Fire services, search teams and plant inspectors need to see into dark or smoke-filled places before they send a person in. They need a 10-inch FPV quadcopter with a three-axis gimbal camera that gives a visible and a thermal picture.

They order from our catalogue, carry each aircraft ready to fly in a case, and do their own repairs. They already own six-cell lithium chargers with XT60 and seven-pole XH plugs, and they stock 10-inch propellers with a 5 mm bore and SMA antennas. The battery must come out without tools. With the power off, the camera must not be able to swing into a propeller.

We are a small aircraft maker with machining, printing, electronics and assembly under one roof. Around us are moulders, foundries, sheet-metal shops, composite and plastics stockists, motor winders, platers and board houses.

| Target or limit | Value |
|---|---|
| Yearly volume | 400 |
| Take-off mass | 2.05 kg |
| Inside of case, propellers fitted | 650 x 600 x 210 mm |
| Peak thrust that each motor's mounting must bear | 30 N |
| Flight time | 30 min, at a mean 300 W |
| Battery voltage, full | 25.2 V |
| Camera travel: yaw, roll | ±30°, ±40° |
| Camera travel: pitch | 80° down, 25° up |
| Surroundings | 0 to 40 °C, dry, dusty or smoky air |
| Battery transport | UN 38.3 |
| Works cost, with tooling spread over three years | at most €2,500 |

---

**What the flight asks for**

Thirty minutes at 300 W takes 150 Wh. With 85% of the charge usable, the pack must hold 176 Wh. The frame's worst load is 30 N at each motor. The camera must stay clear of the discs without power, and the whole aircraft must fit under 210 mm.

**1. Short fixed arms in a wide X**

The motor axes stand 330 mm apart across and 282 mm along. With 254 mm propellers this leaves 76 mm between the left and right discs for a 66 mm body, and 28 mm between front and rear discs. Arms spread to the case's limits would be 46 mm longer and bend 2.2 times as far, (202/156)³. Folding arms would add hinges and play, and the case takes the aircraft unfolded.

**2. Carbon where the thrust runs**

Each arm is 14 x 7 mm and stands 156 mm free of its clamping plates. It is cut from carbon laminate with crossed fibres, half of them along the arm. The laminate must be bought with at least 50,000 MPa stiffness and 500 MPa strength in bending.

- Deflection: 30 x 156³ / (3 x 50,000 x 400) = 1.9 mm, against 1.3 mm in 7075-T6.
- Stress at the outer screw hole: 30 x 161 / 88 = 55 MPa, or about 275 MPa with a notch factor of 5, since crossed fibres spread a peak badly. That is 55% of the laminate's strength.

Carbon laminate in the arms and belly plate, 106 cm³ at 1.6 instead of 2.8 g/cm³, saves roughly 0.13 kg. It costs more to buy and cut, but with aluminium the aircraft would weigh 2.38 kg and need about 335 W to hover. The main plate stays aluminium, because it holds the press nuts and spreads the speed controller's heat.

The main plate is 3 mm 6061-T6, in which steel press nuts can clinch. The belly plate is 3 mm carbon laminate. The top plate, skids, bulkhead and gimbal mount carry little and are 2 mm phenolic laminate.

**3. Twelve cells on top of the electronics**

Twelve 21700 cells, six in series and two in parallel, give 21.6 V x 8.4 Ah = 181 Wh and 25.2 V when full. A third parallel row would add 6 x 68 = 408 g. The cells lie three wide, two high and two long in a 67.8 x 149 x 45.8 mm case. It sits on a rubber pad over an 18 mm high electronics bay.

For transport, the pack has a fused monitor board, an insulating card and flame-retardant PC-ABS shells. A strap holds it, so it lifts out without tools.

**4. Direct-drive rotors**

The propeller is estimated to need 0.49 N m at 12,100 rpm for 29 N. A 730 rpm/V motor gives 9.55/730 = 0.0131 N m/A, so this takes about 37 A from a stator rated for 40 A. Hover needs about a fifth of the peak thrust. A reducer would add wear and parts.

Two shielded 6 x 12 x 4 mm bearings carry a titanium shaft. A screw and washer under the lower bearing hold the shaft against thrust.

**5. The camera hangs in the nose**

The gimbal is about 79 mm deep from its mount to its lowest point at rest. Under the belly it would need legs and bring the aircraft to about 260 mm, over the case's limit. Under a visor in the nose it adds no height, and the aircraft can stand on four 8 mm pads.

The three axes cross in the head's centre. If the 63 g head is 1 mm out of balance, pitch needs 0.6 mN m against 10 rated. Roll, with 98 g, needs 1 mN m against 24. Small direct motors therefore do; geared servos would bring backlash into the picture.

A 3 mm pin in an arc slot stops yaw at ±35°, about 5.5 mm short of the front discs. It needs no power.

Four hollow silicone dampers of about 2 N/mm carry 0.16 kg: √(8,000/0.16)/2π = 36 Hz, well under the rotors' speed in hover.

**6. Heat goes down through the belly**

At 90 A the speed controller loses an estimated 22 W. An aluminium sink leads this through a hatch in both plates, and its fins end flush with the belly. The 8 W radio has its own finned sink under the main plate. Both sinks lie outside the discs, so the airflow over them and their temperatures in 40 °C air must be worked out before release.

**7. Cables keep clear of what turns**

- Motor leads lie on top of the arms. Shrouds keep them off the outer arm screws.
- Gimbal bundles, 1.2 mm across, pass through hollow shafts, bored 3.4 mm in yaw and roll and 2 mm in pitch, so they twist near the axis.
- The battery plug snaps into a slanted clip on the tail that turns it away from the rear left disc.

**Making 400 a year**

- Plates and arms: routed flat, which needs no tooling. Inside corners are round. Carbon needs diamond-coated cutters and dust extraction.
- Sinks, yoke and yaw arm: milled.
- Motor bases, bells, rings and shafts: turned, with round seats cut in few chuckings.
- Mid shell, tail and camera housing: printed in PA12, since their undercuts would need costly moulds. The small lead clamp is printed too.
- Nose, battery shells, propellers and arm pads: moulded, with draft. The silicone dampers are moulded too, and strip off their core. The nose needs one slide. Battery shells and pads repeat within each aircraft.
- Copper cell links: laser-cut and welded.
- Bought: wound stators, magnets, bearings, cells, cameras, radio, antennas, plugs and fasteners.

**Assembly and service**

1. Fit press nuts, stack screws, standoffs, radio and its sink to the main plate.
2. Clamp the arms with the belly plate, snap in the pads and screw on the motors.
3. Bond in the controller's sink, then add the boards and motor plugs.
4. Test the gimbal on the bench. Hook it onto the front dampers, swing it up and secure the rear ones.
5. Fit mid shell, nose, tail and top plate.
6. Strap on the pack, try the motors without propellers and unplug it again. Fit the propellers, then join the battery plug and clip it in last, with the motors disarmed, so that no hand is on a propeller while the motors have power.

An arm comes off with two screws from below once its motor and leads are free. The board stack's lower nuts must be locked in step 1, because the bonded sink later blocks the spanner.

**Check against the brief**

- Volume, 400: the processes suit it; output to be tested in the first batch.
- Mass, 2.05 kg: missed, at an estimated 2.25 kg, of which the cables make about 0.05 kg. The carbon arms and belly plate don't close the gap alone. Will the buyer accept the last 0.20 kg?
- Case: met, at 584 x 536 x 184 mm in 650 x 600 x 210 mm.
- Thrust load, 30 N: the arm holds by calculation; carbon arms, plates and joints to be tested with a proof load.
- Flight time and mean power: both narrowly missed, by estimate. Ideal hover power at 2.25 kg is 147 W; at 50% overall efficiency, with 15 W for the electronics, that is about 309 W, and 181 x 0.85 / 309 gives 29.9 min. That hangs on the guessed 50%, so it must be measured in hover. By the same sum the aircraft must come down to 2.20 kg to meet both.
- Voltage: met, 25.2 V.
- Camera travel: met by the axis limits, ±35° yaw, ±50° roll, 90° down and 30° up, against ±30°, ±40°, 80° and 25°. To look further sideways, the pilot must turn the aircraft.
- Visible and thermal picture: met, with a 13 MP day camera and a 384 x 288 thermal core in the head.
- Camera clear of propellers without power: met at the yaw stop, with about 5.5 mm to the discs. The dampers' give in a hard knock uses up part of this and is to be tested.
- Battery out without tools: met, since the hook-and-loop strap and the XT60 plug open by hand.
- Customers' plugs, antennas and propeller bore: met, with XT60 and seven-pole XH on the pack, SMA sockets and 5 mm propeller seats.
- Customers' own repairs: met for propellers, motors and arms, which unscrew; the pack is glued shut and must be replaced whole.
- Surroundings: to be tested. The bearings have shields but no seals, the body is vented, and 90 A counts as a burst of a minute or two.
- UN 38.3: to be tested.
- Cost: not costed. Printed covers serve it, but carbon in place of aluminium adds to it.

One more weak spot: some frame vibration modes are estimated near the rotors' hover speed. Bells and propellers must be balanced and the gyro filtered. These modes hang on the laminate's stiffness, so the vibration is to be measured on the first carbon frame.

The model below is still 0.20 kg too heavy. I'm holding back its release until the sinks' temperatures are worked out, the whole aircraft is costed with its carbon and the buyer has answered on the mass.

design.py (build123d, millimetres) builds the pieces and their assembly, and ends with product, the parts list, where each made piece names the folder of its shop programs. Its other words: bodies: what moves as one, the first standing still; joins: how the copies of a body hold; joints: a tree, each at 0 in the pose drawn; stops: copies that meet at the end of a range; cables: drawn only; order: each copy with the way it comes from, and how far; show: about six seconds of the product at work; in_place: wound, tied or threaded where it sits; yearly: how many are made in a year; spec: the ratings, loads, sizes and flows of such a product; turn: leaves its place by turning; drives: what moves each axis; tools: tool points with their payload; balances: it walks, flies, swims or balances. Part 1 of 4:

FILE: design.py
"""10-inch FPV quadcopter with a three-axis thermal gimbal camera."""

import math

from build123d import *


ON = (Align.CENTER, Align.CENTER, Align.MIN)
BOTH = (-1, 1)

# ---------------------------------------------------------------- frame
MOTOR_X, MOTOR_Y, ARM_ANGLE = 165, 141, 37
ARM_W, ARM_T, ARM_ROOT, ARM_EDGE = 14, 7, -200, 0.6
ARM_SEAT_W, ARM_TIP, ARM_TIP_W = 26, 24, 9
ARM_SCREWS = (-185, -161)  # along the arm from the motor axis
MOTOR_PCD, SEAT_HOLE = 19, 8  # standard 19 mm motor seat, 4 x M3
PAD_L, PAD_W, PAD_H, PAD_AT, PAD_DRAFT = 32, 11, 8, -36, 2
PEG_D, PEG_L, PEG_PITCH, BARB_D, BARB_L, BARB_ROOM = 3, 5, 11, 3.7, 1.6, 5
M3_CLEAR, M2_CLEAR, M16_CLEAR, PRESS_NUT_HOLE = 3.2, 2.2, 1.8, 4.2
PLATE_T, THIN_T, BIG_WASHER_T = 3, 2, 1
PLATE_EDGE = 0.6  # the main plate's chamfer clears the round in the nose's recess
STANDOFF_D, STANDOFF_L, STANDOFF_TAP = 6, 18, 7.5
ARM_Z = PAD_H
BELLY_Z, MAIN_Z = ARM_Z - PLATE_T, ARM_Z + ARM_T
BAY_Z = MAIN_Z + PLATE_T
TOP_Z = BAY_Z + STANDOFF_L
BODY_W, WALL, PLAY = 66, 1.6, 0.3
PLATE_W = BODY_W - 2 * (WALL + PLAY)
EAR_W, EAR_END, BELLY_L = 16, -156, 72
HATCH_W, HATCH_L, HATCH_R = 18, 26, 5  # through the middle of main and belly plate
STACK_PITCH, RADIO_PITCH, RADIO_Y = 30.5, 20, 67  # standard 30.5 mm and 20 mm board patterns
STACK = [(i * STACK_PITCH / 2, j * STACK_PITCH / 2) for i in BOTH for j in BOTH]
RADIO_HOLES = [(i * RADIO_PITCH / 2, j * RADIO_PITCH / 2) for i in BOTH for j in BOTH]
CORNER_POSTS = [(i * 25, y) for y in (-57, 80) for i in BOTH]
INNER_POSTS = [(i * 17, j * 46) for j in BOTH for i in BOTH]
POSTS = CORNER_POSTS + INNER_POSTS
SKID_PITCH, SKID_W, SKID_YS = 44, 9, (-77, 94)
SKID_HOLES = [(i * SKID_PITCH / 2, y) for y in SKID_YS for i in BOTH]
NOSE_HOLES = [(i * 12, -68) for i in BOTH]

# ---------------------------------------------------------------- covers and battery
NOSE_REAR, NOSE_FRONT, NOSE_Z = -63, -84, 11
CREASE_Y, CREASE_W, CREASE_TOP = -137, 62.5, 95
LIP_Y, LIP_W, LIP_TOP, LIP_H, SKIRT_Z, WAIST_Z = -159, 53, 90.5, 5, 73, 50
EDGE_CHAMFER, LIP_CHAMFER, CHIN_CHAMFER, DRAFT = 1.4, 3, 3, 0.6
CORNER_BEVELS = [(1.7, 3), (0.9, 0.6)]  # across and along the nose, at chin and skirt; their edge on the flank leans 3 degrees for the mould's parting
INSIDE_R, CORNER_R, VENT_LAND = WALL / 2, 2, 0.6  # rounds between the nose's walls, and the land under each vent where it crosses one
LEAN = math.tan(math.radians(DRAFT))
VENTS, VENT_PITCH, VENT_W, VENT_L, VENT_Y = 13, 2.6, 1.1, 30, -86
BOSS_D, PILOT_D, SCREW_L = 4.6, 1.7, 6.5  # for 2.2 thread-forming screws
INSERT_D, INSERT_L, INSERT_BOSS = 4, 5, 7.4  # M3 heat-set inserts for a 4 mm hole; their 4.6 knurl is drawn at the hole's size
BULKHEAD_Y, BULKHEAD_Z, BULKHEAD_W = -67, TOP_Z + 1, 61.4
INLET_Z, INLETS, INLET_PITCH, INLET_L, INLET_W = 31, 3, 3.4, 26, 1.6
BULKHEAD_HOLES = [(i * 27, z) for i in BOTH for z in (43, 72)]
GUIDE_L, GUIDE_H, GUIDE_T, GUIDE_Y, GUIDE_Z = 22, 8, 4, -67, 79
GUIDE_PEG, GUIDE_PEGS, GUIDE_RELIEF = 2.5, (-8, 0), 1.5
HOOD_TOP, HOOD_WALL, SEAM_W, SEAM_DEPTH = 25, 2.4, 0.6, 0.4
SHROUD_D, SHROUD_BORE = 8.5, 6.9  # keeps the motor leads off the outer arm screw and its nut
WIRE_GATE = EAR_W / 2 + PLAY - SHROUD_D / 2
GATE_AT = (SHROUD_D + WIRE_GATE) / 2
USB_W, USB_H, USB_Y = 13.4, 7.6, -4  # passes the largest USB-C plug body, 12.35 x 6.5
LAMP_W, LAMP_H = 8, 4
LAMP_AT, BOOT_AT = (-28, USB_Y), (-25, -9.5)  # on the flight controller
TAIL_FRONT, TAIL_TOP, TAIL_ROOF, TAIL_WAIST, TAIL_WING, TAIL_DIP = 87, 82.5, 3, 30, 62, 98.5
WING_R = 6.5  # the wing is cut back to this round each antenna, so that the pack's leads and socket pass it
CLIP_Y, CLIP_L, CLIP_T, CLIP_WALL_H, CLIP_PLAY = 2, 12, 2.4, 10, 0.1  # holds the battery plug out of the rear disc; from the plug's middle
CLIP_BARB, CLIP_LEAD_IN, BRACKET_T, BRACKET_L, BRACKET_SWEEP = 0.7, 3, 4, 24, 17
ANTENNA_X, ANTENNA_Y, ANTENNA_L, ANTENNA_SPLAY, ANTENNA_SEAT_D = 24.5, 97.5, 102, 3.5, 11.6
SMA_D, SMA_PITCH, SMA_HOLE, SMA_NUT_T = 6.35, 0.706, 6.5, 1.6  # SMA bulkhead, 1/4-36 UNS
GRIP_T, GRIP_W, GRIP_L, GRIP_Y = 2, 44, 122, 8
CELL_D, CELL_L, CELL_PITCH = 21.6, 70.2, 21.7  # 21700 cells
STRIP_T, STRIP_H, STRIP_W, BRIDGE_HOLE = 0.3, 34, 12, 7.4
STRIP_L, STRIP_EARS_W, STRIP_EAR_H = 42.8, 19, 3.5  # the ears' tips stand in the grooves between the cells, 2.5 clear of them
POLE_X, POLE_D = 12, 6  # each pole's tab lies in the gap between four cells, 2.4 clear of the middle cans
MONITOR_W, CARD_T, CARD_HOLE, RIB_X, RIB_T, RIB_H = 64, 0.5, 8.6, 22, 1.4, 14
CASE_WALL, CASE_W, CASE_L, CASE_H, CASE_R, CASE_END_R = 1.2, 67.8, 149, 45.8, 3, 4
BAY_Y, PACK_Y, PACK_Z = 12, 12, TOP_Z + THIN_T + GRIP_T
DECK_Z = PACK_Z + CASE_H
CELL_MID = CASE_H / 2
CELL_FRONT = -CASE_L / 2 + CASE_WALL + STRIP_T + 0.7
CELL_REAR = CELL_FRONT + 2 * (CELL_L + STRIP_T)
LEAD_D, LEAD_PITCH, PACK_LEAD_X, BAY_LEAD_X, BAY_LEAD_Z = 4.2, 7.2, -29.2, 9.5, 31.6  # 12 AWG; XT60 pin pitch
XT60_W, XT60_H, LEAD_GRIP = 15.5, 8, 3.7  # the clamp that relieves the leads squeezes their silicone to this
PORT_X, PORT_W, PORT_H = 28.6, 7.2, 20.6  # upright windows in the pack's rear corners: leads left, balance socket right
PORT_DRAFT, PORT_DEPTH = 3, CASE_END_R - 0.5  # the windows' edges lean, so that the mould's halves shut on a slope
BALANCE_W, BALANCE_H, BALANCE_L = 5.75, 19.9, 7  # JST B7B-XH-A
CLAMP_TAB, CLAMP_TAB_T = 2.5, 2
STRAP_W, STRAP_T, STRAP_Y, BUCKLE_X, STRAP_ARCH = 20, 1.2, 18, 11, 3.2
SPRUE_X, SPRUE_Y, DIMPLE_D, DIMPLE_H = CELL_PITCH / 2, STRAP_Y - PACK_Y, 5, 0.6  # the gate's scar lies sunk, under the strap and over the groove between two cells
XT60_AT, XT60_L = (-29.5, 118, 67.5), 13
XT60_TOE, XT60_RISE, XT60_LEAN = 15, 15, 30  # its rear end and its lower edge turn away from the rear left disc
LOOP_R = 18  # the aircraft's battery leads bend down from the plug, and pass the propellers' plane between the rear discs
WIRE_D, WIRE_PITCH = 2.3, 2.5  # 18 AWG
PLUG_ROUND = 0.3  # a plug's corner radius, as a share of its height
PLUG_AT, PLUG_Z, PLUG_PITCH, PLUG_L, SHEATH_L, PLUG_RIB = -99, 19.5, 3.5, 4.5, 5, 2.2
WRAP_AT, WRAP_L, WRAP_T = -65, 27, 0.5
SLACK_AT, SLACK = -130, {-1: 1.2, 1: 7}  # how high the front and the rear leads arch between plug and body

# ---------------------------------------------------------------- electronics
BOARD_T, GROMMET_HOLE, GROMMET_SHORT, GROMMET_LONG, NUT_T = 1.6, 4, 1, 2.5, 2.4
ESC_W, ESC_L, FC_W, FC_L = 60, 52, 60, 40
ESC_Z = BAY_Z + NUT_T + GROMMET_SHORT
FC_Z = ESC_Z + BOARD_T + 2 * GROMMET_LONG
PHASE_X, PHASE_YS, SUPPLY_Y, FET_X, FET_H = 27.8, (4, 12, 20), 22.5, 22.5, 1
BOARD_R, PLUG_X, GB_HOLE, GB_LOWER_PLUGS = 3, 23.5, 2.4, (-5, 5)
GB_W, GB_L, GB_Y, GB_Z = 48, 46, -77.5, 52
GB_HOLES = [(i * 20.5, j * 13) for i in BOTH for j in BOTH]
GB_PLUGS, GB_WAY_Z, GB_WAY_L, GB_WAY_W = (-17, -6, 5, 16.5), 80, 38, 4.6
CAP_D, CAP_L, CAP_Y = 12.5, 20, 28.5
RADIO_W, RADIO_L, RADIO_H = 36, 34, 11
# The radio's heat sink hangs under the main plate in the rotors' wash; its boss reaches up through the plate and squeezes a gap pad by a fifth.
SINK_L, SINK_T, FINS, FIN_T, FIN_GAP, FIN_H, SINK_LANE = 35, 2, 10, 1.2, 3, 8, 5
SINK_W, SINK_BOSS_W, SINK_BOSS_L, GAP_PAD_T = FINS * (FIN_T + FIN_GAP) - FIN_GAP, 13, 28, 0.5
SINK_BOSS_H = PLATE_T - 0.8 * GAP_PAD_T
# The speed controller's sink lies on the main plate and squeezes a gap pad by a fifth against each row of low MOSFETs; its fins reach down through the hatch.
FET_PAD_W, FET_PAD_L, FET_PAD_T, ESC_SINK_WAIST, ESC_SINK_R, ESC_FIN_SLOTS = 6, 45, 1.5, 23, 3.7, 5
ESC_SINK_T, ESC_SINK_DROP, ESC_FIN_H = ESC_Z - FET_H - 0.8 * FET_PAD_T - BAY_Z, BAY_Z - BELLY_Z, MAIN_Z - BELLY_Z

# ---------------------------------------------------------------- rotor motor, 3115; heights from the arm's top
BELL_D, RING_BORE, RING_Z, RING_TOP, CAP_Z, CAP_TOP = 37.2, 34, 5.5, 25.2, 23.3, 28.2
STATOR_D, STATOR_Z, STATOR_L, AIR_GAP, MAGNETS = 31, 8, 15, 0.3, 14
MAGNET_ARC, COMB_Z, COMB_PLAY = 20, 21.5, 0.2  # the cap's spigot ends in a comb that spaces the magnets; arc and play in degrees
TUBE_D, TUBE_TOP, SHOULDER_D, FOOT_D, FOOT_T, LUG_W = 14, 22, 15.5, 17, 5, 6.5
MAIN_BEARING, LOWER_BEARING_Z, SHIM_T = (6, 12, 4), 3, 0.3
SPACER_D, SPACER_BORE, SPACER_L = 7.8, 6.1, TUBE_TOP - LOWER_BEARING_Z - 2 * MAIN_BEARING[2]
SPOKES, SPOKE_W, SPOKE_UNDER, CAP_HUB_D, CAP_RIM_D, WINDOW_R = 5, 3.5, 26, 11, 31.8, (7.5, 15.2)
SHAFT_TOP, PROP_BORE = 45.5, 5  # M5 x 0.8 propeller seat
SHAFT_END = LOWER_BEARING_Z + 0.2  # short of the bearing's face, so that the screw clamps both inner rings and the spacer
SLIP, PRESS, BOND, LEAD_IN, SEAT_GRIP = 0.01, 0.03, 0.04, 0.3, 0.012
MAIN_SEAT = MAIN_BEARING[1] - SEAT_GRIP
BASE_OUT = [(2 * (MOTOR_PCD / 2 + LUG_W / 2), 0), (2 * (MOTOR_PCD / 2 + LUG_W / 2), FOOT_T), (SHOULDER_D, FOOT_T), (SHOULDER_D, STATOR_Z),
            (TUBE_D - BOND, STATOR_Z), (TUBE_D - BOND, TUBE_TOP - LEAD_IN), (TUBE_D - BOND - 2 * LEAD_IN, TUBE_TOP)]
BASE_IN = [(12.6, 0), (MAIN_SEAT, LEAD_IN), (MAIN_SEAT, LOWER_BEARING_Z + 4), (10.5, LOWER_BEARING_Z + 4), (10.5, TUBE_TOP - 4), (MAIN_SEAT, TUBE_TOP - 4),
           (MAIN_SEAT, TUBE_TOP - LEAD_IN), (12.6, TUBE_TOP)]
CAP_OUT = [(RING_BORE - BOND - 2 * LEAD_IN, COMB_Z), (RING_BORE - BOND, COMB_Z + LEAD_IN), (RING_BORE - BOND, RING_TOP), (BELL_D, RING_TOP),
           (BELL_D, RING_TOP + 0.6), (32, CAP_TOP - 0.7), (18, CAP_TOP)]
CAP_IN = [(CAP_RIM_D, COMB_Z), (CAP_RIM_D, CAP_Z), (6.6, CAP_Z), (6, CAP_Z + LEAD_IN), (6, CAP_TOP)]
RING_OUT = [(BELL_D - 1.2, RING_Z), (BELL_D, RING_Z + 0.6), (BELL_D, RING_TOP)]
RING_IN = [(33, RING_Z), (33, STATOR_Z), (RING_BORE, STATOR_Z), (RING_BORE, RING_TOP - LEAD_IN), (RING_BORE + 2 * LEAD_IN, RING_TOP)]
SHAFT_OUT = [(5.4, SHAFT_END), (6 - SLIP, SHAFT_END + LEAD_IN), (6 - SLIP, TUBE_TOP + SHIM_T), (8, TUBE_TOP + SHIM_T), (8, CAP_Z),
             (6 + PRESS, CAP_Z), (6 + PRESS, CAP_TOP - 0.8), (PROP_BORE, CAP_TOP - 0.2), (PROP_BORE, SHAFT_TOP - 0.6), (3.8, SHAFT_TOP)]
SHAFT_DRILL, SHAFT_HOLLOW, SHAFT_TAP, SHAFT_THREAD = 2.5, 16, 7.5, 10.5

# ---------------------------------------------------------------- propeller, 10 inch, three blades; about 29 N at 12,100 rpm and 0.49 N m
HUB_D, HUB_H, HUB_PARTING, HUB_DRAFT, BLADES, EDGE_T, CAMBER = 18, 9.5, 1, 1, 3, 0.6, 0.04
HUB_POCKETS, HUB_POCKET_D, HUB_POCKET_R, HUB_POCKET_H = 6, 3.2, 5.8, 7.3
# radius, leading edge, trailing edge, height, blade angle, thickness
BLADE = [(5, 4.5, -4.5, 4.8, 18, 4), (13, 5.8, -5.5, 5.4, 28, 3.6), (23, 7.5, -8.5, 6.4, 29, 2.9), (35, 9, -10.5, 7, 26, 2.5),
         (50, 10, -10.3, 7.1, 22.5, 2.2), (66, 10, -8.5, 6.8, 19.5, 2), (82, 9.2, -6.5, 6.1, 17, 1.7), (97, 8, -5, 5.2, 15.5, 1.5),
         (110, 6.4, -3.8, 4.4, 14, 1.3), (120, 4.8, -3, 3.8, 13, 1.2), (127, 2.5, -2.3, 3.4, 12, 1.1)]
# name, side, end, hand (1: anticlockwise from above), angle at rest
ROTORS = [("front left", -1, -1, 1, 70), ("front right", 1, -1, -1, 6), ("rear left", -1, 1, -1, 29), ("rear right", 1, 1, 1, 69)]

# ---------------------------------------------------------------- gimbal
HEAD_Y, HEAD_Z, REST_ROLL = -142, 36.5, 50  # all three axes cross in the head's centre
YAW_RANGE, ROLL_RANGE, PITCH_UP, PITCH_DOWN = 35, 50, 30, 90
# A pin in the mount's slot stops yaw 6 mm short of the front discs; a barrel stops roll on the cap screws under the yaw arm, and the snout stops pitch at the yoke.
STOP_D, STOP_L, STOP_R, STOP_HOLE, STOP_SLOT = 3, 18, 17, 2.98, 4.2
MOUNT_Z, MOUNT_EAR, MOUNT_HUB, MOUNT_FORK = 84.5, 5.6, 18, 6.4
# Hollow balls of 40 Shore A silicone, 2 N/mm each: the gimbal bounces at 35 Hz, far under the rotors' 85 to 200 Hz
DAMPER_D, DAMPER_H, DAMPER_WALL, DAMPER_WAIST, DAMPER_LIP_D, DAMPER_LIP_T = 10.8, 4, 0.9, 7.6, 9.4, 1
DAMPER_POST, SWAY = 4.6, 0.8  # each neck is free by SWAY round its post and under the post's ribs, which stop it in a crash
DAMPERS = [(i * 21, y) for y in (0, 26) for i in BOTH]  # from the yaw axis, about the gimbal's centre of mass
HOOK_ANGLE, HOOK_SLIDE = 18, 12  # the gimbal is hooked onto the front dampers with its rear tilted down
WAVE_H = 0.5  # the fitted height of the wave washers that preload the bearings
# yaw and roll motor, 2204; heights from its base's face
GM_D, GM_L, GM_FLOOR, GM_BORE, GM_PILOT = 29, 13, 2.4, 27, 1
GM_STATOR_D, GM_STATOR_Z, GM_STATOR_L, GM_TUBE_D, GM_TUBE_TOP = 22, 5, 4, 10, 9.8
GM_BEARING, GM_BEARING_Z, GM_BASE_PILOT, GM_BELL_PILOT = (5, 8, 2.5), 1.3, 10, 8
GM_HOLES = [(i * 6, j * 3.5) for i in BOTH for j in BOTH]
GM_WIRE_R, GM_WIRE_HOLE, BUSH_BORE, FLEX_D = 9.5, 3, 2, 1.2  # a bundle is seven 32 AWG PTFE cores, each 0.4 across
GM_HALL_ANGLE, PM_HALL_ANGLE = 90, 75  # between the two sensors: in quadrature on 14 and on 12 poles
GM_BASE_OUT = [(GM_BASE_PILOT - 0.45, -GM_PILOT), (GM_BASE_PILOT - 0.05, 0.2 - GM_PILOT), (GM_BASE_PILOT - 0.05, 0), (GM_D - 0.6, 0), (GM_D, LEAD_IN), (GM_D, 1.2),
               (GM_BORE - 0.6, 1.2), (GM_BORE - 0.6, GM_FLOOR), (11.4, GM_FLOOR), (11.4, GM_STATOR_Z), (GM_TUBE_D - BOND, GM_STATOR_Z),
               (GM_TUBE_D - BOND, GM_TUBE_TOP - LEAD_IN), (GM_TUBE_D - BOND - 2 * LEAD_IN, GM_TUBE_TOP)]
GM_SEAT = GM_BEARING[1] - SEAT_GRIP
GM_BASE_IN = [(8.6, -GM_PILOT), (GM_SEAT, LEAD_IN - GM_PILOT), (GM_SEAT, GM_BEARING_Z + 2.5), (7.2, GM_BEARING_Z + 2.5), (7.2, GM_TUBE_TOP - 2.5),
              (GM_SEAT, GM_TUBE_TOP - 2.5), (GM_SEAT, GM_TUBE_TOP - LEAD_IN), (8.6, GM_TUBE_TOP)]
GM_BELL_OUT = [(GM_D, 1.6), (GM_D, GM_L - 0.6), (GM_D - 1.2, GM_L), (GM_BELL_PILOT - 0.05, GM_L), (GM_BELL_PILOT - 0.05, GM_L + GM_PILOT - LEAD_IN),
               (GM_BELL_PILOT - 0.65, GM_L + GM_PILOT)]
GM_BELL_IN = [(GM_BORE + 0.6, 1.6), (GM_BORE, 1.9), (GM_BORE, 9.2), (25.4, 9.2), (25.4, GM_L - GM_FLOOR), (5.6, GM_L - GM_FLOOR),
              (5, GM_L - GM_FLOOR + LEAD_IN), (5, GM_L + GM_PILOT)]
GM_SHAFT_END, GM_SHAFT_BORE = -1.3, 3.4
GM_SHAFT_OUT = [(4.4, GM_SHAFT_END), (5 - SLIP, GM_SHAFT_END + LEAD_IN), (5 - SLIP, GM_TUBE_TOP), (6.6, GM_TUBE_TOP), (6.6, GM_L - GM_FLOOR), (5 + PRESS, GM_L - GM_FLOOR),
                (5 + PRESS, GM_L + GM_PILOT - LEAD_IN), (4.4, GM_L + GM_PILOT)]
# The collar is a slotted ring nut, M5 x 0.5; run on until it is flush with the shaft's end, it squeezes its wave washer to WAVE_H.
COLLAR_D, COLLAR_BORE, COLLAR_PITCH, COLLAR_SLOT_W, COLLAR_SLOT_H = 7.4, 5, 0.5, 1, 0.5
COLLAR_L, COLLAR_THREAD_END = GM_BEARING_Z - WAVE_H - GM_SHAFT_END, GM_BEARING_Z + 0.3
# yaw arm, cut from 60 x 50 x 5 angle
LINK_W, LINK_T, LINK_FLANGE, LINK_POCKET, LINK_RIM, LINK_COVER_T = 21, 5, 3, 2.2, 1.2, 0.5
YOKE_BACK, YOKE_T, YOKE_H, YOKE_SIDE, YOKE_R, NECK_R = 30.5, 3, 12, 29.5, 32, 3  # the bow is round about the head's centre
LINK_Y = YOKE_BACK + GM_L
LINK_DROP = MOUNT_Z - GM_L - HEAD_Z
LINK_WINDOW = 5
LINK_WINDOWS = (-LINK_FLANGE - LINK_WINDOW / 2 - 0.2, GM_WIRE_R - LINK_DROP)
BARREL_D, BARREL_IN, BARREL_OUT, BARREL_BORE, BARREL_SEAT = 22.5, 20.5, 30.5, 19.6, 20.6
BAND_D, BAND_OUT = 23.3, 24  # a raised band at each barrel's root
YOKE_SLOT_W = 3
YOKE_SLOTS = [(7, 14, 26), (14, 17.5, 21.5)]  # the cable's way into a barrel and through the bow: from y, to y, floor
# pitch motor, 1404; heights inward from the barrel's end
PM_FLANGE, PM_RECESS, PM_STATOR_D, PM_STATOR_Z, PM_STATOR_L, PM_TUBE_D, PM_TUBE_TOP = 5.3, 3.9, 14.5, 7.2, 4, 7.5, 11.5
PM_LOCK_Z, PM_LOCK_ANGLES, PM_LOCK_L, PM_LOCK_SINK = 2.6, (30, 150), 4, 3.2  # two countersunk M1.6 clock each base and hold it on its shoulder
PM_BEARING, PM_BELL_D, PM_BORE, PM_FLOOR, PM_SEAT, PM_PILOT, PM_END = (3, 6, 2.5), 19, 17, 14, 15, 6, 17.5
PM_SCREW_R, PM_WIRE_R, PM_WIRE_Z, PM_WIRE_HOLE, PM_ROOM_D, PM_COVER_D, PM_COVER_T = 5.8, 5.9, 2.2, 3, 15, 18.6, 0.5
PM_BASE_OUT = [(BARREL_SEAT - BOND, 0), (BARREL_SEAT - BOND, PM_FLANGE - LEAD_IN), (BARREL_SEAT - BOND - 2 * LEAD_IN, PM_FLANGE), (8.6, PM_FLANGE),
               (8.6, PM_STATOR_Z), (PM_TUBE_D - BOND, PM_STATOR_Z), (PM_TUBE_D - BOND, PM_TUBE_TOP - 0.2), (PM_TUBE_D - BOND - 0.4, PM_TUBE_TOP)]
PM_BASE_IN = [(PM_COVER_D + 0.2, 0), (PM_COVER_D + 0.2, PM_COVER_T), (PM_ROOM_D, PM_COVER_T), (PM_ROOM_D, PM_RECESS), (5.2, PM_RECESS), (5.2, PM_TUBE_TOP - 2.5),
              (PM_BEARING[1] - SEAT_GRIP, PM_TUBE_TOP - 2.5), (PM_BEARING[1] - SEAT_GRIP, PM_TUBE_TOP - 0.2), (6.4, PM_TUBE_TOP)]
PM_BELL_OUT = [(PM_BELL_D, 6.8), (PM_BELL_D, PM_SEAT - LEAD_IN), (PM_BELL_D - 2 * LEAD_IN, PM_SEAT), (PM_PILOT - 0.05, PM_SEAT),
               (PM_PILOT - 0.05, PM_END - LEAD_IN), (PM_PILOT - 0.65, PM_END)]
PM_BELL_IN = [(PM_BORE + 0.4, 6.8), (PM_BORE, 7), (PM_BORE, 11.4), (PM_BORE - 1, 11.4), (PM_BORE - 1, PM_FLOOR), (3.4, PM_FLOOR), (3, PM_FLOOR + 0.2), (3, PM_END)]
PM_PRESS = 0.02
PM_SHAFT_OUT = [(2.6, 8.2), (3 - SLIP, 8.4), (3 - SLIP, PM_TUBE_TOP), (4.2, PM_TUBE_TOP), (4.2, PM_FLOOR), (3 + PM_PRESS, PM_FLOOR),
                (3 + PM_PRESS, PM_END - 0.2), (2.6, PM_END)]
PM_SHAFT_BORE = 2
# camera head; x is the pitch axis and the lenses look along -y
BALL_R, BALL_W, HEAD_WALL, SPLIT_Y, SNOUT_Y, CHEEK_SEAM_X = 25, 40, 1.4, 12, -21.5, 17.5
FACE_W, FACE_H, FACE_R, BEZEL_W, BEZEL_T, BEZEL_CHAMFER = 30, 37, 8, 2.2, 1.5, 0.4
FACE_INSET, FACE_T, FACE_STEP, LENS_Z, WELL_T, RIM_T, WINDOW_T = 1.3, 2, 0.7, 9, 0.8, 0.4, 1
LENSES = [(LENS_Z, 12, 10, 8.5, 14), (-LENS_Z, 9.5, 6.5, 5.5, 13)]  # place, well, window, aperture, rim
FACE_SLOTS, FACE_SLOT_L, FACE_SLOT_W = [(i * x, y) for i in BOTH for x, y in ((10, 7.5), (8.4, -7.5), (10.9, -7.5))], 6.5, 1.6
CARRIER_T, CARRIER_D, CARRIER_W, SMALL_PILOT = 1.5, 38, 35, 1.25
HEAD_POSTS = [(i * 13.2, j * 10) for i in BOTH for j in BOTH]
MODULE_HOLES = [(i * 4.5, 4) for i in BOTH]  # from each lens axis, outward
CHEEK_T, HEAD_VENTS, HEAD_VENT_L, HEAD_VENT_W, HEAD_VENT_PITCH = 4.2, 5, 14, 1.4, 3.4
CARRIER_WAYS, HEAD_PLUG_X, HEAD_PLUG = [(0, 6), (0, -6)], 9, (3, 9, 1.4)  # the image board's flat socket lies in a slot of the carrier


# ================================================================ sketches that several pieces share
def half_section(outside, inside=None):
    """Half section of a turned piece from its outer and inner (diameter, height) points, both rising."""
    inside = inside or [(0, outside[0][1]), (0, outside[-1][1])]
    with BuildSketch(Plane.XZ) as s:
        Polygon(*[(d / 2, z) for d, z in outside + inside[::-1]], align=None)
    return s.sketch


def at_arm(side, end, along=0, z=0):
    """A place on an arm's centre line, x pointing outward."""
    heading = math.degrees(math.atan2(end * math.sin(math.radians(ARM_ANGLE)), side * math.cos(math.radians(ARM_ANGLE))))
    return Location((side * MOTOR_X, end * MOTOR_Y, z), (0, 0, heading)) * Pos(along, 0, 0)


def on_arms(along=0, z=0):
    return [at_arm(side, end, along, z) for _, side, end, _, _ in ROTORS]


def eared_outline(front, rear, grow=0.0, more=0.0):
    """The plates' outline between front and rear with an ear over each arm root; the ears may grow more than the sides."""
    with BuildSketch() as s:
        with Locations((0, (front + rear) / 2)):
            Rectangle(PLATE_W + 2 * grow, rear - front)
        with Locations(on_arms(EAR_END + grow + more)):
            Rectangle(40, EAR_W + 2 * (grow + more), align=(Align.MAX, Align.CENTER))
        tips = lambda v: abs(v.X) > PLATE_W / 2 + grow + 0.1
        roots = lambda v: not tips(v) and abs(v.Y) < 58
        corners = [(v.X, v.Y) for v in s.vertices() if tips(v)]
        fillet([v for v in s.vertices() if roots(v)], 2.1 - grow)
        fillet([v for v in s.vertices() if any(math.dist((v.X, v.Y), c) < 0.01 for c in corners)], 1.2 + grow)
    return s.sketch


def tail_plan(inset=0.0, front=TAIL_FRONT):
    """Two round ears for the antennas, with a hollow between them."""
    ear = BODY_W / 2 - ANTENNA_X
    rise = ANTENNA_Y - TAIL_DIP
    hollow = (ANTENNA_X ** 2 + rise ** 2 - ear ** 2) / (2 * (ear + rise))
    lean = math.asin(ANTENNA_X / (hollow + ear))
    r = ear - inset
    touch = (ANTENNA_X - r * math.sin(lean), ANTENNA_Y + r * math.cos(lean))
    with BuildSketch() as s:
        with BuildLine():
            Polyline((-ANTENNA_X - r, ANTENNA_Y), (-ANTENNA_X - r, front), (ANTENNA_X + r, front), (ANTENNA_X + r, ANTENNA_Y))
            for i in BOTH:
                ThreePointArc((i * (ANTENNA_X + r), ANTENNA_Y), (i * ANTENNA_X, ANTENNA_Y + r), (i * touch[0], touch[1]))
            ThreePointArc(touch, (0, TAIL_DIP - inset), (-touch[0], touch[1]))
        make_face()
    return s.sketch


def face_outline(inset, plane=Plane.XY):
    with BuildSketch(plane) as s:
        RectangleRounded(FACE_W - 2 * inset, FACE_H - 2 * inset, FACE_R - inset)
    return s.sketch


def across(y):
    """The plane across the aircraft at y; its normal points forward."""
    return Plane.XZ.offset(-y)


# ================================================================ frame
def make_arm():
    half = [(ARM_ROOT, ARM_W / 2), (-16, ARM_W / 2), (-7, ARM_SEAT_W / 2), (6, ARM_SEAT_W / 2), (14, ARM_W / 2 + 0.5), (ARM_TIP, ARM_TIP_W / 2)]
    with BuildPart() as arm:
        with BuildSketch() as outline:
            Polygon(*[(x, -y) for x, y in half], *half[::-1], align=None)
            fillet([v for v in outline.vertices() if ARM_ROOT + 1 < v.X < ARM_TIP - 1], 10)
            fillet([v for v in outline.vertices() if v.X < ARM_ROOT + 1 or v.X > ARM_TIP - 0.1], 2.5)
        extrude(amount=ARM_T)
        chamfer(arm.edges().group_by(Axis.Z)[-1], ARM_EDGE)
        Hole(SEAT_HOLE / 2)
        with PolarLocations(MOTOR_PCD / 2, 4, 45):
            Hole(M3_CLEAR / 2)
        with Locations([(x, 0) for x in ARM_SCREWS]):
            Hole(M3_CLEAR / 2)
        with Locations([(PAD_AT + i * PEG_PITCH / 2, 0, ARM_T) for i in BOTH]):
            CounterBoreHole(PEG_D / 2, BARB_ROOM / 2, ARM_T - PEG_L)
    return arm.part


def make_belly_plate():
    with BuildPart() as plate:
        extrude(eared_outline(-BELLY_L / 2, BELLY_L / 2), amount=PLATE_T)
        with BuildSketch():
            RectangleRounded(HATCH_W, HATCH_L, HATCH_R)
        extrude(amount=PLATE_T, mode=Mode.SUBTRACT)
        with Locations([place for x in ARM_SCREWS for place in on_arms(x)]):
            Hole(M3_CLEAR / 2)
        with Locations(STACK):
            Hole(3)
    return plate.part


def make_main_plate():
    front = NOSE_FRONT + WALL + PLAY
    with BuildPart() as plate:
        extrude(eared_outline(front, TAIL_FRONT), amount=PLATE_T)
        extrude(tail_plan(WALL + PLAY), amount=PLATE_T)
        fillet(plate.edges().filter_by(Axis.Z).group_by(Axis.Y)[0], 3)
        chamfer(plate.edges().group_by(Axis.Z)[-1], PLATE_EDGE)
        with BuildSketch():
            RectangleRounded(HATCH_W, HATCH_L, HATCH_R)
            with Locations((0, -52)):
                RectangleRounded(16, 18, 5)
            with Locations((0, RADIO_Y)):
                RectangleRounded(SINK_BOSS_W + 1, SINK_BOSS_L + 1, 2.5)
        extrude(amount=PLATE_T, mode=Mode.SUBTRACT)
        with Locations([place for x in ARM_SCREWS for place in on_arms(x)]):
            Hole(PRESS_NUT_HOLE / 2)
        with Locations(STACK + POSTS + SKID_HOLES + NOSE_HOLES):
            Hole(M3_CLEAR / 2)
        with Locations([(x, RADIO_Y + y) for x, y in RADIO_HOLES]):
            Hole(M2_CLEAR / 2)
    return plate.part


def make_top_plate():
    with BuildPart() as plate:
        with BuildSketch():
            with Locations((0, BAY_Y)):
                RectangleRounded(BODY_W, TAIL_FRONT - NOSE_REAR - 2 * PLAY, 2)
            with Locations((0, -20), (0, 64)):
                RectangleRounded(32, 20, 5, mode=Mode.SUBTRACT)
        extrude(amount=THIN_T)
        with Locations(POSTS + [BOOT_AT]):
            Hole(M3_CLEAR / 2)
    return plate.part


def make_skid():
    with BuildPart() as skid:
        with BuildSketch():
            SlotCenterToCenter(SKID_PITCH + 2, SKID_W)
        extrude(amount=THIN_T)
        with GridLocations(SKID_PITCH, 0, 2, 1):
            Hole(M3_CLEAR / 2)
    return skid.part


def make_standoff():  # tapped M3 at both ends
    with BuildPart() as standoff:
        Cylinder(STANDOFF_D / 2, STANDOFF_L, align=ON)
        chamfer(standoff.edges().filter_by(GeomType.CIRCLE), LEAD_IN)
        Hole(2.5 / 2)
        with Locations((0, 0, 0), (0, 0, STANDOFF_L - STANDOFF_TAP)):
            Cylinder(3 / 2, STANDOFF_TAP, align=ON, mode=Mode.SUBTRACT)
    return standoff.part


def make_heat_sink():  # z = 0 bears on the main plate's underside
    with BuildPart() as sink:
        with Locations((0, 0, -SINK_T - FIN_H)):
            Box(SINK_W, SINK_L, SINK_T + FIN_H, align=ON)
        with BuildSketch(Plane.XY.offset(-SINK_T)):
            with GridLocations(FIN_T + FIN_GAP, 0, FINS - 1, 1):
                Rectangle(FIN_GAP, SINK_L)
            with GridLocations(0, RADIO_PITCH, 1, 2):
                Rectangle(SINK_W, SINK_LANE)
        extrude(amount=-FIN_H, mode=Mode.SUBTRACT)
        with BuildSketch():
            RectangleRounded(SINK_BOSS_W, SINK_BOSS_L, 2)
        extrude(amount=SINK_BOSS_H)
        with Locations(RADIO_HOLES):
            Hole(M2_CLEAR / 2)
    return sink.part


def controller_sink_plan():
    """A wing under each row of MOSFETs; the waist stays clear of the stack's nuts and the supply leads' joints."""
    with BuildSketch() as s:
        Rectangle(2 * FET_X, ESC_SINK_WAIST)
        with GridLocations(2 * FET_X, 0, 2, 1):
            RectangleRounded(FET_PAD_W, FET_PAD_L, 1)
        fillet([v for v in s.vertices() if abs(abs(v.Y) - ESC_SINK_WAIST / 2) < 0.01 and abs(v.X) < FET_X], ESC_SINK_R)
    return s.sketch


def controller_sink_boss():
    with BuildSketch() as s:
        RectangleRounded(HATCH_W - 2 * PLAY, ESC_SINK_WAIST, ESC_SINK_R)
    return s.sketch


def make_controller_sink():  # z = 0 bears on the main plate's top
    with BuildPart() as sink:
        extrude(controller_sink_plan(), amount=ESC_SINK_T)
        extrude(controller_sink_boss(), amount=-ESC_SINK_DROP)
        with BuildSketch(Plane.XY.offset(-ESC_SINK_DROP)):
            with GridLocations(0, FIN_T + FIN_GAP, 1, ESC_FIN_SLOTS):
                Rectangle(HATCH_W, FIN_GAP)
        extrude(amount=ESC_FIN_H, mode=Mode.SUBTRACT)
    return sink.part


def make_arm_pad():
    """Its top face is z = 0; two barbed pegs snap through the arm."""
    lean = PAD_H * math.tan(math.radians(PAD_DRAFT))
    with BuildPart() as pad:
        with BuildSketch():
            RectangleRounded(PAD_L, PAD_W, 3)
        with BuildSketch(Plane.XY.offset(-PAD_H)):
            RectangleRounded(PAD_L - 2 * lean, PAD_W - 2 * lean, 3 - lean)
        loft()
        fillet(pad.faces().sort_by(Axis.Z)[0].edges(), 1)
        with Locations([(i * PEG_PITCH / 2, 0) for i in BOTH]):
            Cone(PEG_D / 2, PEG_D / 2 - 0.05, PEG_L, align=ON)
            with Locations((0, 0, PEG_L)):
                Cone(BARB_D / 2, PEG_D / 2 - 0.3, BARB_L, align=ON)
        with BuildSketch():  # cored out
            with GridLocations(PEG_PITCH, 0, 3, 1):
                RectangleRounded(PEG_PITCH - PEG_D - 0.6, PAD_W - 4.4, 1.2)
            Rectangle(PAD_L - 4.4, PAD_W, mode=Mode.INTERSECT)
        extrude(amount=2.5 - PAD_H, taper=PAD_DRAFT, mode=Mode.SUBTRACT)
    return pad.part


# ================================================================ covers
def nose_line(y):
    """The nose's width at its waist, and the height of its roof, at y."""
    rise = (CREASE_TOP - DECK_Z) / (NOSE_REAR - CREASE_Y)
    if y >= CREASE_Y:
        return BODY_W - (BODY_W - CREASE_W) * max(NOSE_FRONT - y, 0) / (NOSE_FRONT - CREASE_Y), DECK_Z + rise * (NOSE_REAR - y)
    share = (CREASE_Y - y) / (CREASE_Y - LIP_Y)
    return CREASE_W + share * (LIP_W - CREASE_W), CREASE_TOP + share * (LIP_TOP - CREASE_TOP)


def flank(y, z):
    return nose_line(y)[0] / 2 - (z - WAIST_Z) * LEAN


def wall_face(z):
    """The y of the nose's front wall."""
    return NOSE_FRONT - (z - NOSE_Z) * LEAN


def nose_section(y, inset=0.0, floor=NOSE_Z, side=0.0, roof=None, rounded=False):
    """The nose's cross-section, or that of a room inside it; side takes a little more off its flanks."""
    edge = EDGE_CHAMFER + (LIP_CHAMFER - EDGE_CHAMFER) * max(CREASE_Y - y, 0) / (CREASE_Y - LIP_Y)
    top, c, chin = (roof or nose_line(y)[1]) - inset, edge - inset / 2, CHIN_CHAMFER if floor == NOSE_Z else 0.4
    low, high = (flank(y, z) - inset - side for z in (floor + chin, top - c))
    half = [(low, floor), (high, top)] if rounded else [(low - chin, floor), (low, floor + chin), (high, top - c), (high - c, top)]
    with BuildSketch(across(y)) as s:
        Polygon(*half, *[(-x, z) for x, z in half[::-1]], align=None)
        if rounded:
            fillet(s.vertices(), 2 * c)
    return s.sketch


def nose_skin():
    with BuildPart() as skin:
        loft([nose_section(y) for y in (NOSE_REAR, NOSE_FRONT, CREASE_Y, LIP_Y)], ruled=True)
        with BuildSketch(Plane.YZ):  # the lip's bevel
            Polygon((LIP_Y - 1, LIP_TOP - 3.2), (LIP_Y + 3.4, LIP_TOP + 1.2), (LIP_Y - 1, LIP_TOP + 1.2), align=None)
        extrude(amount=BODY_W, both=True, mode=Mode.SUBTRACT)
    return skin.part


def nose_vents():
    """Cooling slots, as deep as the roof is thick."""
    with BuildPart() as vents:
        with BuildSketch(Plane.XY.offset(DECK_Z - WALL - 0.25)):
            with Locations((0, VENT_Y)), GridLocations(VENT_PITCH, 0, VENTS, 1):
                SlotOverall(VENT_L, VENT_W, rotation=90)
        extrude(amount=10, taper=-DRAFT)
        behind, ahead = NOSE_FRONT + WALL + INSIDE_R + 0.2, wall_face(DECK_Z) - INSIDE_R - 0.2
        loft([nose_section(y, WALL + 0.05) for y in (behind, CREASE_Y)], mode=Mode.SUBTRACT)
        loft([nose_section(y, WALL - VENT_LAND) for y in (behind, ahead)], mode=Mode.SUBTRACT)
    return vents.part


def nose_ways():
    """Air inlets and the gimbal cables' way through the front wall"""
    with BuildSketch(across(NOSE_FRONT + WALL + 0.5)) as s:
        with Locations((0, INLET_Z)), GridLocations(0, INLET_PITCH, 1, INLETS):
            SlotOverall(INLET_L, INLET_W)
        with Locations((0, GB_WAY_Z)):
            SlotOverall(GB_WAY_L, GB_WAY_W)
    return s.sketch


def bay_edge():
    """The edge of the gimbal's bay in side view, from the skirt's root to the lip."""
    return [(wall_face(SKIRT_Z - 5), SKIRT_Z - 5), (NOSE_FRONT - 5, SKIRT_Z), (LIP_Y + WALL, LIP_TOP - LIP_H)]


def bevel_edge():
    """Where a corner's bevel meets the flank, in side view."""
    return [(wall_face(z) + deep, z) for z, (_, deep) in zip((NOSE_Z, bay_edge()[0][1]), CORNER_BEVELS)]


def core_pin(d, depth):
    """A drafted hole that has its size halfway down."""
    with BuildPart() as pin:
        Cone((d + depth * LEAN) / 2, (d - depth * LEAN) / 2, depth, align=ON)
    return pin.part

def nose_moulding():
    """Drawn upward from its mould; a slide from behind forms the board's room."""
    wall_back, high = NOSE_FRONT + WALL, CREASE_TOP + 1
    damper_top, post_end, floor = MOUNT_Z + THIN_T + DAMPER_LIP_T + SWAY, MOUNT_Z - DAMPER_H, BAY_Z + WALL
    relief = (NOSE_REAR - wall_back) * LEAN
    with BuildPart() as visor:
        loft([nose_section(y, WALL, SKIRT_Z - 10, rounded=True) for y in (NOSE_FRONT, CREASE_Y, LIP_Y + WALL)], ruled=True)
        with BuildSketch(Plane.YZ):
            Polygon((wall_face(0), 0), (wall_face(high), high), (LIP_Y + WALL + 0.8, high), (LIP_Y + WALL, 0), align=None)
        extrude(amount=BODY_W, both=True, mode=Mode.INTERSECT)
        fillet([edge for k in (0, -1) for edge in visor.faces().sort_by(Axis.Y)[k].edges()], INSIDE_R)
    with BuildPart() as room:
        loft([nose_section(NOSE_REAR, WALL, floor, -relief / 2, rounded=True), nose_section(wall_back, WALL, floor + relief, relief / 2, DECK_Z - relief, rounded=True)])
        fillet(room.faces().sort_by(Axis.Y)[0].edges(), INSIDE_R)
    with BuildPart() as recess:
        with BuildSketch(Plane.XY.offset(BAY_Z)):
            with Locations((0, wall_back)):
                RectangleRounded(BODY_W - 2 * WALL, 30, CORNER_R, align=(Align.CENTER, Align.MIN))
        extrude(amount=-BAY_Z, taper=-1)
        fillet(recess.faces().sort_by(Axis.Z)[-1].edges(), INSIDE_R)
    with BuildPart() as nose:
        add(nose_skin())
        # the bay in which the gimbal hangs, under a hollow visor
        with BuildSketch(Plane.YZ):
            Polygon((LIP_Y - 1, 0), (wall_face(0), 0), *bay_edge(), (LIP_Y - 1, LIP_TOP - LIP_H), align=None)
        extrude(amount=BODY_W, both=True, mode=Mode.SUBTRACT)
        add(visor.part, mode=Mode.SUBTRACT)
        for i in BOTH:  # a bevel up each front corner
            for (edge, z), (wide, _) in zip(bevel_edge(), CORNER_BEVELS):
                x, y = flank(NOSE_FRONT, z), wall_face(z)
                with BuildSketch(Plane.XY.offset(z)):
                    Polygon(*[(i * (x - wide), y), (i * (x - wide), y - 1), (i * (x + 1), y - 1), (i * (x + 1), edge), (i * x, edge)][::i], align=None)
            loft(mode=Mode.SUBTRACT)
        # the board's room, and a recess under its floor for the main plate
        add(room.part, mode=Mode.SUBTRACT)
        add(recess.part, mode=Mode.SUBTRACT)
        add(nose_vents(), mode=Mode.SUBTRACT)
        extrude(nose_ways(), amount=WALL + 1.5, mode=Mode.SUBTRACT)
        # ribbed posts for the gimbal's dampers
        for x, y in DAMPERS:
            roof = nose_line(HEAD_Y + y)[1] - WALL / 2
            with Locations((x, HEAD_Y + y, post_end)):
                Cone(DAMPER_POST / 2 - 0.08, DAMPER_POST / 2 + 0.06, roof - 0.3 - post_end, align=ON)
                add(core_pin(PILOT_D, roof - WALL / 2 - 0.4 - post_end), mode=Mode.SUBTRACT)
            with BuildSketch(Plane.XY.offset(damper_top)):
                with Locations((x, HEAD_Y + y)), PolarLocations(DAMPER_LIP_D / 2 - 1.5, 4, 45):
                    Rectangle(3, 1)
            extrude(amount=roof - damper_top, taper=-1)
        # bosses for the gimbal board and the bulkhead
        for y, holes in ((GB_Y, [(x, GB_Z + z) for x, z in GB_HOLES]), (BULKHEAD_Y, BULKHEAD_HOLES)):
            depth = min(y - NOSE_FRONT - 0.8, SCREW_L)
            with Locations([Location((x, y, z), (90, 0, 0)) for x, z in holes]):
                Cone(BOSS_D / 2, BOSS_D / 2 + (y - wall_back) * LEAN, y - wall_back, align=ON)
                add(core_pin(PILOT_D, depth), mode=Mode.SUBTRACT)
        # blocks for the inserts, cored from below
        for x, y in SKID_HOLES[:2] + NOSE_HOLES:
            half, end = INSERT_BOSS / 2, y + INSERT_BOSS / 2
            for at, grow in ((wall_back, (end - wall_back) * LEAN), (end, 0)):
                with BuildSketch(across(at)):
                    with Locations((x, BAY_Z)):
                        Rectangle(2 * (half + grow), INSERT_L + 2 + grow, align=(Align.CENTER, Align.MIN))
            loft()
            with Locations((x, y, BAY_Z)):
                add(core_pin(INSERT_D, INSERT_L + 0.8), mode=Mode.SUBTRACT)
            if y - half > wall_back + 4:
                with BuildSketch(Plane.XY.offset(BAY_Z)):
                    with Locations((x, y - half)):
                        Rectangle(INSERT_BOSS - 2 * WALL, y - half - wall_back - INSIDE_R - 0.1, align=(Align.CENTER, Align.MAX))
                extrude(amount=INSERT_L, taper=1, mode=Mode.SUBTRACT)
    return nose.part


def guide_holes():
    return [at_guide(i) * Pos(i * x, 0, 1) for i in BOTH for x in GUIDE_PEGS]


def make_nose():
    with BuildPart() as nose:
        add(nose_moulding())
        with Locations(guide_holes()):
            Cylinder(GUIDE_PEG / 2, WALL + 1.5, align=(Align.CENTER, Align.CENTER, Align.MAX), mode=Mode.SUBTRACT)
    return nose.part


def make_bulkhead():  # closes the nose behind
    top = DECK_Z - WALL - 2 * PLAY
    with BuildPart() as bulkhead:
        with BuildSketch():
            with Locations((0, (BULKHEAD_Z + top) / 2)):
                RectangleRounded(BULKHEAD_W, top - BULKHEAD_Z, 3)
        extrude(amount=THIN_T)
        with Locations(BULKHEAD_HOLES):
            Hole(2.4 / 2)
    return bulkhead.part


def at_guide(side):
    """A guide's seat on the nose's flank: z points outward, y up."""
    return Pos(side * flank(GUIDE_Y, GUIDE_Z), GUIDE_Y, GUIDE_Z) * Rot(0, -side * DRAFT, 0) * Rot(90, 0, 0) * Rot(0, side * 90, 0)


def make_battery_guide_right():
    """A flared wedge on the nose, whose tongue flanks the pack and leads it down; x points aft."""
    top, tongue = GUIDE_H / 2, NOSE_REAR - GUIDE_Y
    with BuildPart() as guide:
        with BuildSketch(Plane.YZ):
            Polygon((-top, 0), (top - 1.5, 0), (top, 1.2), (top, GUIDE_T), (top - 2.5, GUIDE_T), (-top, 1.2), align=None)
        extrude(amount=GUIDE_L / 2, both=True)
        with BuildSketch(Plane.YZ.offset(tongue)):
            Polygon((-top, 0), (top, 0), (top, GUIDE_RELIEF + 1), (top - 1.5, GUIDE_RELIEF), (-1.5, GUIDE_RELIEF), (-1.5, GUIDE_T), (-top, GUIDE_T), align=None)
        extrude(amount=GUIDE_L / 2, mode=Mode.SUBTRACT)
        with Locations([(x, 0) for x in GUIDE_PEGS]):  # pegs
            Cylinder(GUIDE_PEG / 2 - 0.25, WALL, align=(Align.CENTER, Align.CENTER, Align.MAX))
    return guide.part


def make_battery_guide_left():
    return mirror(make_battery_guide_right(), Plane.YZ)


def make_mid_shell():
    front, rear, socket_z = NOSE_REAR + PLAY, TAIL_FRONT - PLAY, FC_Z + BOARD_T + 1.6
    with BuildPart() as shell:
        # walls, and a hood over each arm root that reaches down past the plates
        extrude(eared_outline(front, rear, WALL + PLAY, HOOD_WALL - WALL).moved(Pos(0, 0, BELLY_Z)), amount=HOOD_TOP - BELLY_Z)
        chamfer(shell.edges().group_by(Axis.Z)[-1], 0.6)
        with BuildSketch(Plane.XY.offset(BAY_Z)):  # a seam round each hood
            Rectangle(2 * BODY_W, 2 * rear + 2)
            add(eared_outline(front, rear, WALL + PLAY, HOOD_WALL - WALL - SEAM_DEPTH), mode=Mode.SUBTRACT)
        extrude(amount=SEAM_W, mode=Mode.SUBTRACT)
        with Locations((0, BAY_Y, MAIN_Z)):
            Box(BODY_W, rear - front, TOP_Z - MAIN_Z, align=ON)
        with Locations((0, BAY_Y, 0)):
            Box(BODY_W, rear - front, MAIN_Z, align=ON, mode=Mode.SUBTRACT)
            Box(BODY_W - 2 * WALL, rear - front, TOP_Z, align=ON, mode=Mode.SUBTRACT)
        extrude(eared_outline(front, rear, PLAY), amount=HOOD_TOP - WALL, mode=Mode.SUBTRACT)
        with Locations(on_arms(EAR_END)):
            Box(8, ARM_W + 3 * PLAY, MAIN_Z + PLAY, align=ON, mode=Mode.SUBTRACT)
            with GridLocations(0, 2 * GATE_AT, 1, 2):
                Box(8, WIRE_GATE, HOOD_TOP - WALL, align=ON, mode=Mode.SUBTRACT)
        with Locations(on_arms(ARM_SCREWS[1], BAY_Z + PLAY)):  # the shrouds
            Cylinder(SHROUD_D / 2, HOOD_TOP - WALL - BAY_Z, align=ON)
            Box(EAR_END + 1 - ARM_SCREWS[1], SHROUD_D, HOOD_TOP - WALL - BAY_Z, align=(Align.MIN, Align.CENTER, Align.MIN))
            Cylinder(SHROUD_BORE / 2, HOOD_TOP - WALL - BAY_Z - PLAY, align=ON, mode=Mode.SUBTRACT)
        # sleeves round the corner standoffs and two cross bars
        with BuildSketch(Plane.XY.offset(BAY_Z)):
            with Locations(CORNER_POSTS):
                Circle(STANDOFF_D / 2 + 1.4)
            with Locations([(math.copysign(PLATE_W / 2 - 1.5, x), y) for x, y in CORNER_POSTS]):
                Rectangle(4, WALL)
        extrude(amount=STANDOFF_L)
        with Locations([(0, y, TOP_Z - WALL / 2) for _, y in CORNER_POSTS[::2]]):
            Box(PLATE_W - 10, 5, WALL)
        with BuildSketch(across(CORNER_POSTS[-1][1])):  # a fork over each supply lead
            with Locations((0, BAY_LEAD_Z - LEAD_D / 2)):
                Rectangle(LEAD_PITCH + LEAD_GRIP + 2 * WALL, TOP_Z - BAY_LEAD_Z + LEAD_D / 2, align=(Align.CENTER, Align.MIN))
            with Locations([(i * LEAD_PITCH / 2, BAY_LEAD_Z) for i in BOTH]):
                Rectangle(LEAD_GRIP, LEAD_D + 0.2, mode=Mode.SUBTRACT)
        extrude(amount=2.5, both=True)
        with Locations([(x, y, BAY_Z) for x, y in CORNER_POSTS]):
            Cylinder(STANDOFF_D / 2 + PLAY, STANDOFF_L, align=ON, mode=Mode.SUBTRACT)
        # the strap's way, cooling slots, and windows for the USB socket and the lamp
        with Locations((0, STRAP_Y, TOP_Z)):
            Box(BODY_W, STRAP_W + 2, 2 * STRAP_T + 0.6, mode=Mode.SUBTRACT)
        with BuildSketch(Plane.YZ):
            with Locations((-20, 27), (14, 27), (66, 27)), GridLocations(4, 0, 3, 1):
                SlotOverall(9, 1.8, rotation=70)
        extrude(amount=BODY_W / 2, both=True, mode=Mode.SUBTRACT)
        with BuildSketch(Plane.YZ):
            with Locations((USB_Y, socket_z - USB_H / 2)):
                RectangleRounded(USB_W, 2 * USB_H, 1, align=(Align.CENTER, Align.MIN))
        extrude(amount=BODY_W / 2, mode=Mode.SUBTRACT)
        with BuildSketch(Plane.YZ):
            with Locations((USB_Y, socket_z)):
                SlotOverall(LAMP_W, LAMP_H)
        extrude(amount=-BODY_W / 2, mode=Mode.SUBTRACT)
    return shell.part


def tail_front_view(inset=0.0):
    w, waist = BODY_W / 2 + 1, TAIL_WAIST / 2
    half = [(w, MAIN_Z - 5), (w, TOP_Z + 1), (waist, 52), (waist, 65), (TAIL_WING / 2, 69), (TAIL_WING / 2, TAIL_TOP + 5)]
    with BuildSketch(across(TAIL_FRONT - 5)) as s:
        Polygon(*half, *[(-x, z) for x, z in half[::-1]], align=None)
        fillet([v for v in s.vertices() if abs(v.X) < waist + 0.1], 4)
        if inset:
            offset(amount=-inset, kind=Kind.INTERSECTION)
    return s.sketch


def wing_corners(inset=0.0):
    """What is cut from the wing's front corners, from the waist upward."""
    with BuildPart() as corners:
        with BuildSketch(Plane.XY.offset(PACK_Z + CELL_MID)):
            for i in BOTH:
                with Locations((i * ANTENNA_X, ANTENNA_Y)):
                    Rectangle(15, 15, align=(Align.MIN if i > 0 else Align.MAX, Align.MAX))
                    Circle(WING_R - inset, mode=Mode.SUBTRACT)
        extrude(amount=TAIL_TOP)
    return corners.part


def at_antenna(side, z=0):
    return Location((side * ANTENNA_X, ANTENNA_Y, TAIL_TOP - 0.5), (0, side * ANTENNA_SPLAY, 0)) * Pos(0, 0, z)


def at_battery_plug():
    """y runs aft along the plug, and z up through its two poles."""
    return Pos(XT60_AT) * Rot(0, 0, -XT60_TOE) * Rot(XT60_RISE, 0, 0) * Rot(0, -XT60_LEAN, 0)


def plug_clip():
    """The mated XT60 is pressed down between a low wall and a barbed jaw; the bracket under them runs forward to the tail's waist."""
    side, floor, tip, r = XT60_H / 2 + CLIP_PLAY, -XT60_W / 2, XT60_H / 2 - CLIP_BARB, PLUG_ROUND * XT60_H
    catch = XT60_W / 2 - r + math.sqrt(r ** 2 - (r - CLIP_BARB) ** 2)
    back, front, rear = side + CLIP_T, CLIP_Y - CLIP_L / 2, CLIP_Y + CLIP_L / 2
    with BuildPart() as clip:
        with BuildSketch(Plane.XY.offset(floor)):
            Polygon((back, rear), (-back, rear), (-back, front), (BRACKET_SWEEP - back, rear - CLIP_L - BRACKET_L), (BRACKET_SWEEP + back, rear - BRACKET_L), align=None)
        extrude(amount=-BRACKET_T)
        with BuildSketch(across(CLIP_Y)):
            with Locations((-side, floor)):
                Rectangle(CLIP_T, CLIP_WALL_H, align=(Align.MAX, Align.MIN))
            Polygon((side, floor), (back, floor), (back, catch + CLIP_LEAD_IN), (back - CLIP_T / 2, catch + CLIP_LEAD_IN), (tip, catch), (side, catch - side + tip), align=None)
        extrude(amount=CLIP_L / 2, both=True)
    return clip.part


def make_tail():
    """A waisted pylon, open toward the battery."""
    with BuildPart() as room:
        extrude(tail_plan(WALL, TAIL_FRONT - 1).moved(Pos(0, 0, BAY_Z + WALL)), amount=TAIL_TOP - TAIL_ROOF - BAY_Z - WALL)
        extrude(tail_front_view(WALL), amount=-30, mode=Mode.INTERSECT)
        add(wing_corners(WALL), mode=Mode.SUBTRACT)
    with BuildPart() as tail:
        extrude(tail_plan().moved(Pos(0, 0, MAIN_Z)), amount=TAIL_TOP - MAIN_Z)
        fillet([e for e in tail.edges().group_by(Axis.Z)[-1] if e.center().Y > TAIL_FRONT + 0.1], 1.5)
        extrude(tail_front_view(), amount=-30, mode=Mode.INTERSECT)
        add(wing_corners(), mode=Mode.SUBTRACT)
        add(at_battery_plug() * plug_clip())
        add(room.part, mode=Mode.SUBTRACT)
        extrude(tail_plan(WALL, TAIL_FRONT - 1), amount=BAY_Z, mode=Mode.SUBTRACT)
        with Locations([(x, y, BAY_Z) for x, y in SKID_HOLES[2:]]):
            Cylinder(INSERT_BOSS / 2, INSERT_L + 2, align=ON)
            Box(BODY_W - WALL - SKID_PITCH, WALL, INSERT_L + 2, align=ON)
            Box(WALL, 10.7, INSERT_L + 2, align=(Align.CENTER, Align.MIN, Align.MIN))
            Hole(INSERT_D / 2, INSERT_L + 2)
        with Locations([at_antenna(i, -TAIL_ROOF) for i in BOTH]):  # each socket slides into a slot on its slanted seat
            Cylinder(5.2, TAIL_ROOF - 0.5, align=ON)
            Cylinder(SMA_HOLE / 2, TAIL_ROOF + 2, align=ON, mode=Mode.SUBTRACT)
            Box(SMA_HOLE, 12, TAIL_ROOF + 2, align=(Align.CENTER, Align.MAX, Align.MIN), mode=Mode.SUBTRACT)
            Box(8.6, 12, 7, align=(Align.CENTER, Align.MAX, Align.MAX), mode=Mode.SUBTRACT)
        with Locations([at_antenna(i) for i in BOTH]):
            Cylinder(ANTENNA_SEAT_D / 2, 2, align=ON, mode=Mode.SUBTRACT)
        with BuildSketch(across(TAIL_FRONT + 5)):  # the battery plug passes this window
            with Locations((0, BAY_LEAD_Z)):
                RectangleRounded(XT60_W + 1, XT60_H + 1, 2)
        extrude(amount=-10, mode=Mode.SUBTRACT)
    return tail.part


# ================================================================ battery
def make_battery_pad():
    with BuildPart() as pad:
        with BuildSketch():
            with Locations((0, GRIP_Y)):
                RectangleRounded(GRIP_W, GRIP_L, 4)
        extrude(amount=GRIP_T)
        with Locations(INNER_POSTS):
            Hole(7 / 2)
    return pad.part


def case_body(inset):
    """Half of the pack, from its seam at z = 0 upward."""
    with BuildPart() as body:
        with BuildSketch():
            RectangleRounded(CASE_W - 2 * inset, CASE_L - 2 * inset, CASE_END_R - inset)
        extrude(amount=CELL_MID - inset, taper=DRAFT)
        fillet(body.faces().sort_by(Axis.Z)[-1].edges(), CASE_R - inset)
    return body.part


def case_ports():
    """Ways for the leads and the balance socket"""
    with BuildSketch(across(CASE_L / 2 - PORT_DEPTH)) as s:
        with GridLocations(2 * PORT_X, 0, 2, 1):
            Trapezoid(PORT_W + PORT_H * math.tan(math.radians(PORT_DRAFT)), PORT_H / 2, 90 - PORT_DRAFT, align=(Align.CENTER, Align.MIN))
    return s.sketch


def gate_dimple(inset):
    with BuildPart() as dimple:
        with Locations((SPRUE_X, SPRUE_Y, CELL_MID - inset - DIMPLE_H)):
            Cone(DIMPLE_D / 2 + inset / 2, DIMPLE_D / 2 + inset / 2 + DIMPLE_H, DIMPLE_H, align=ON)
    return dimple.part
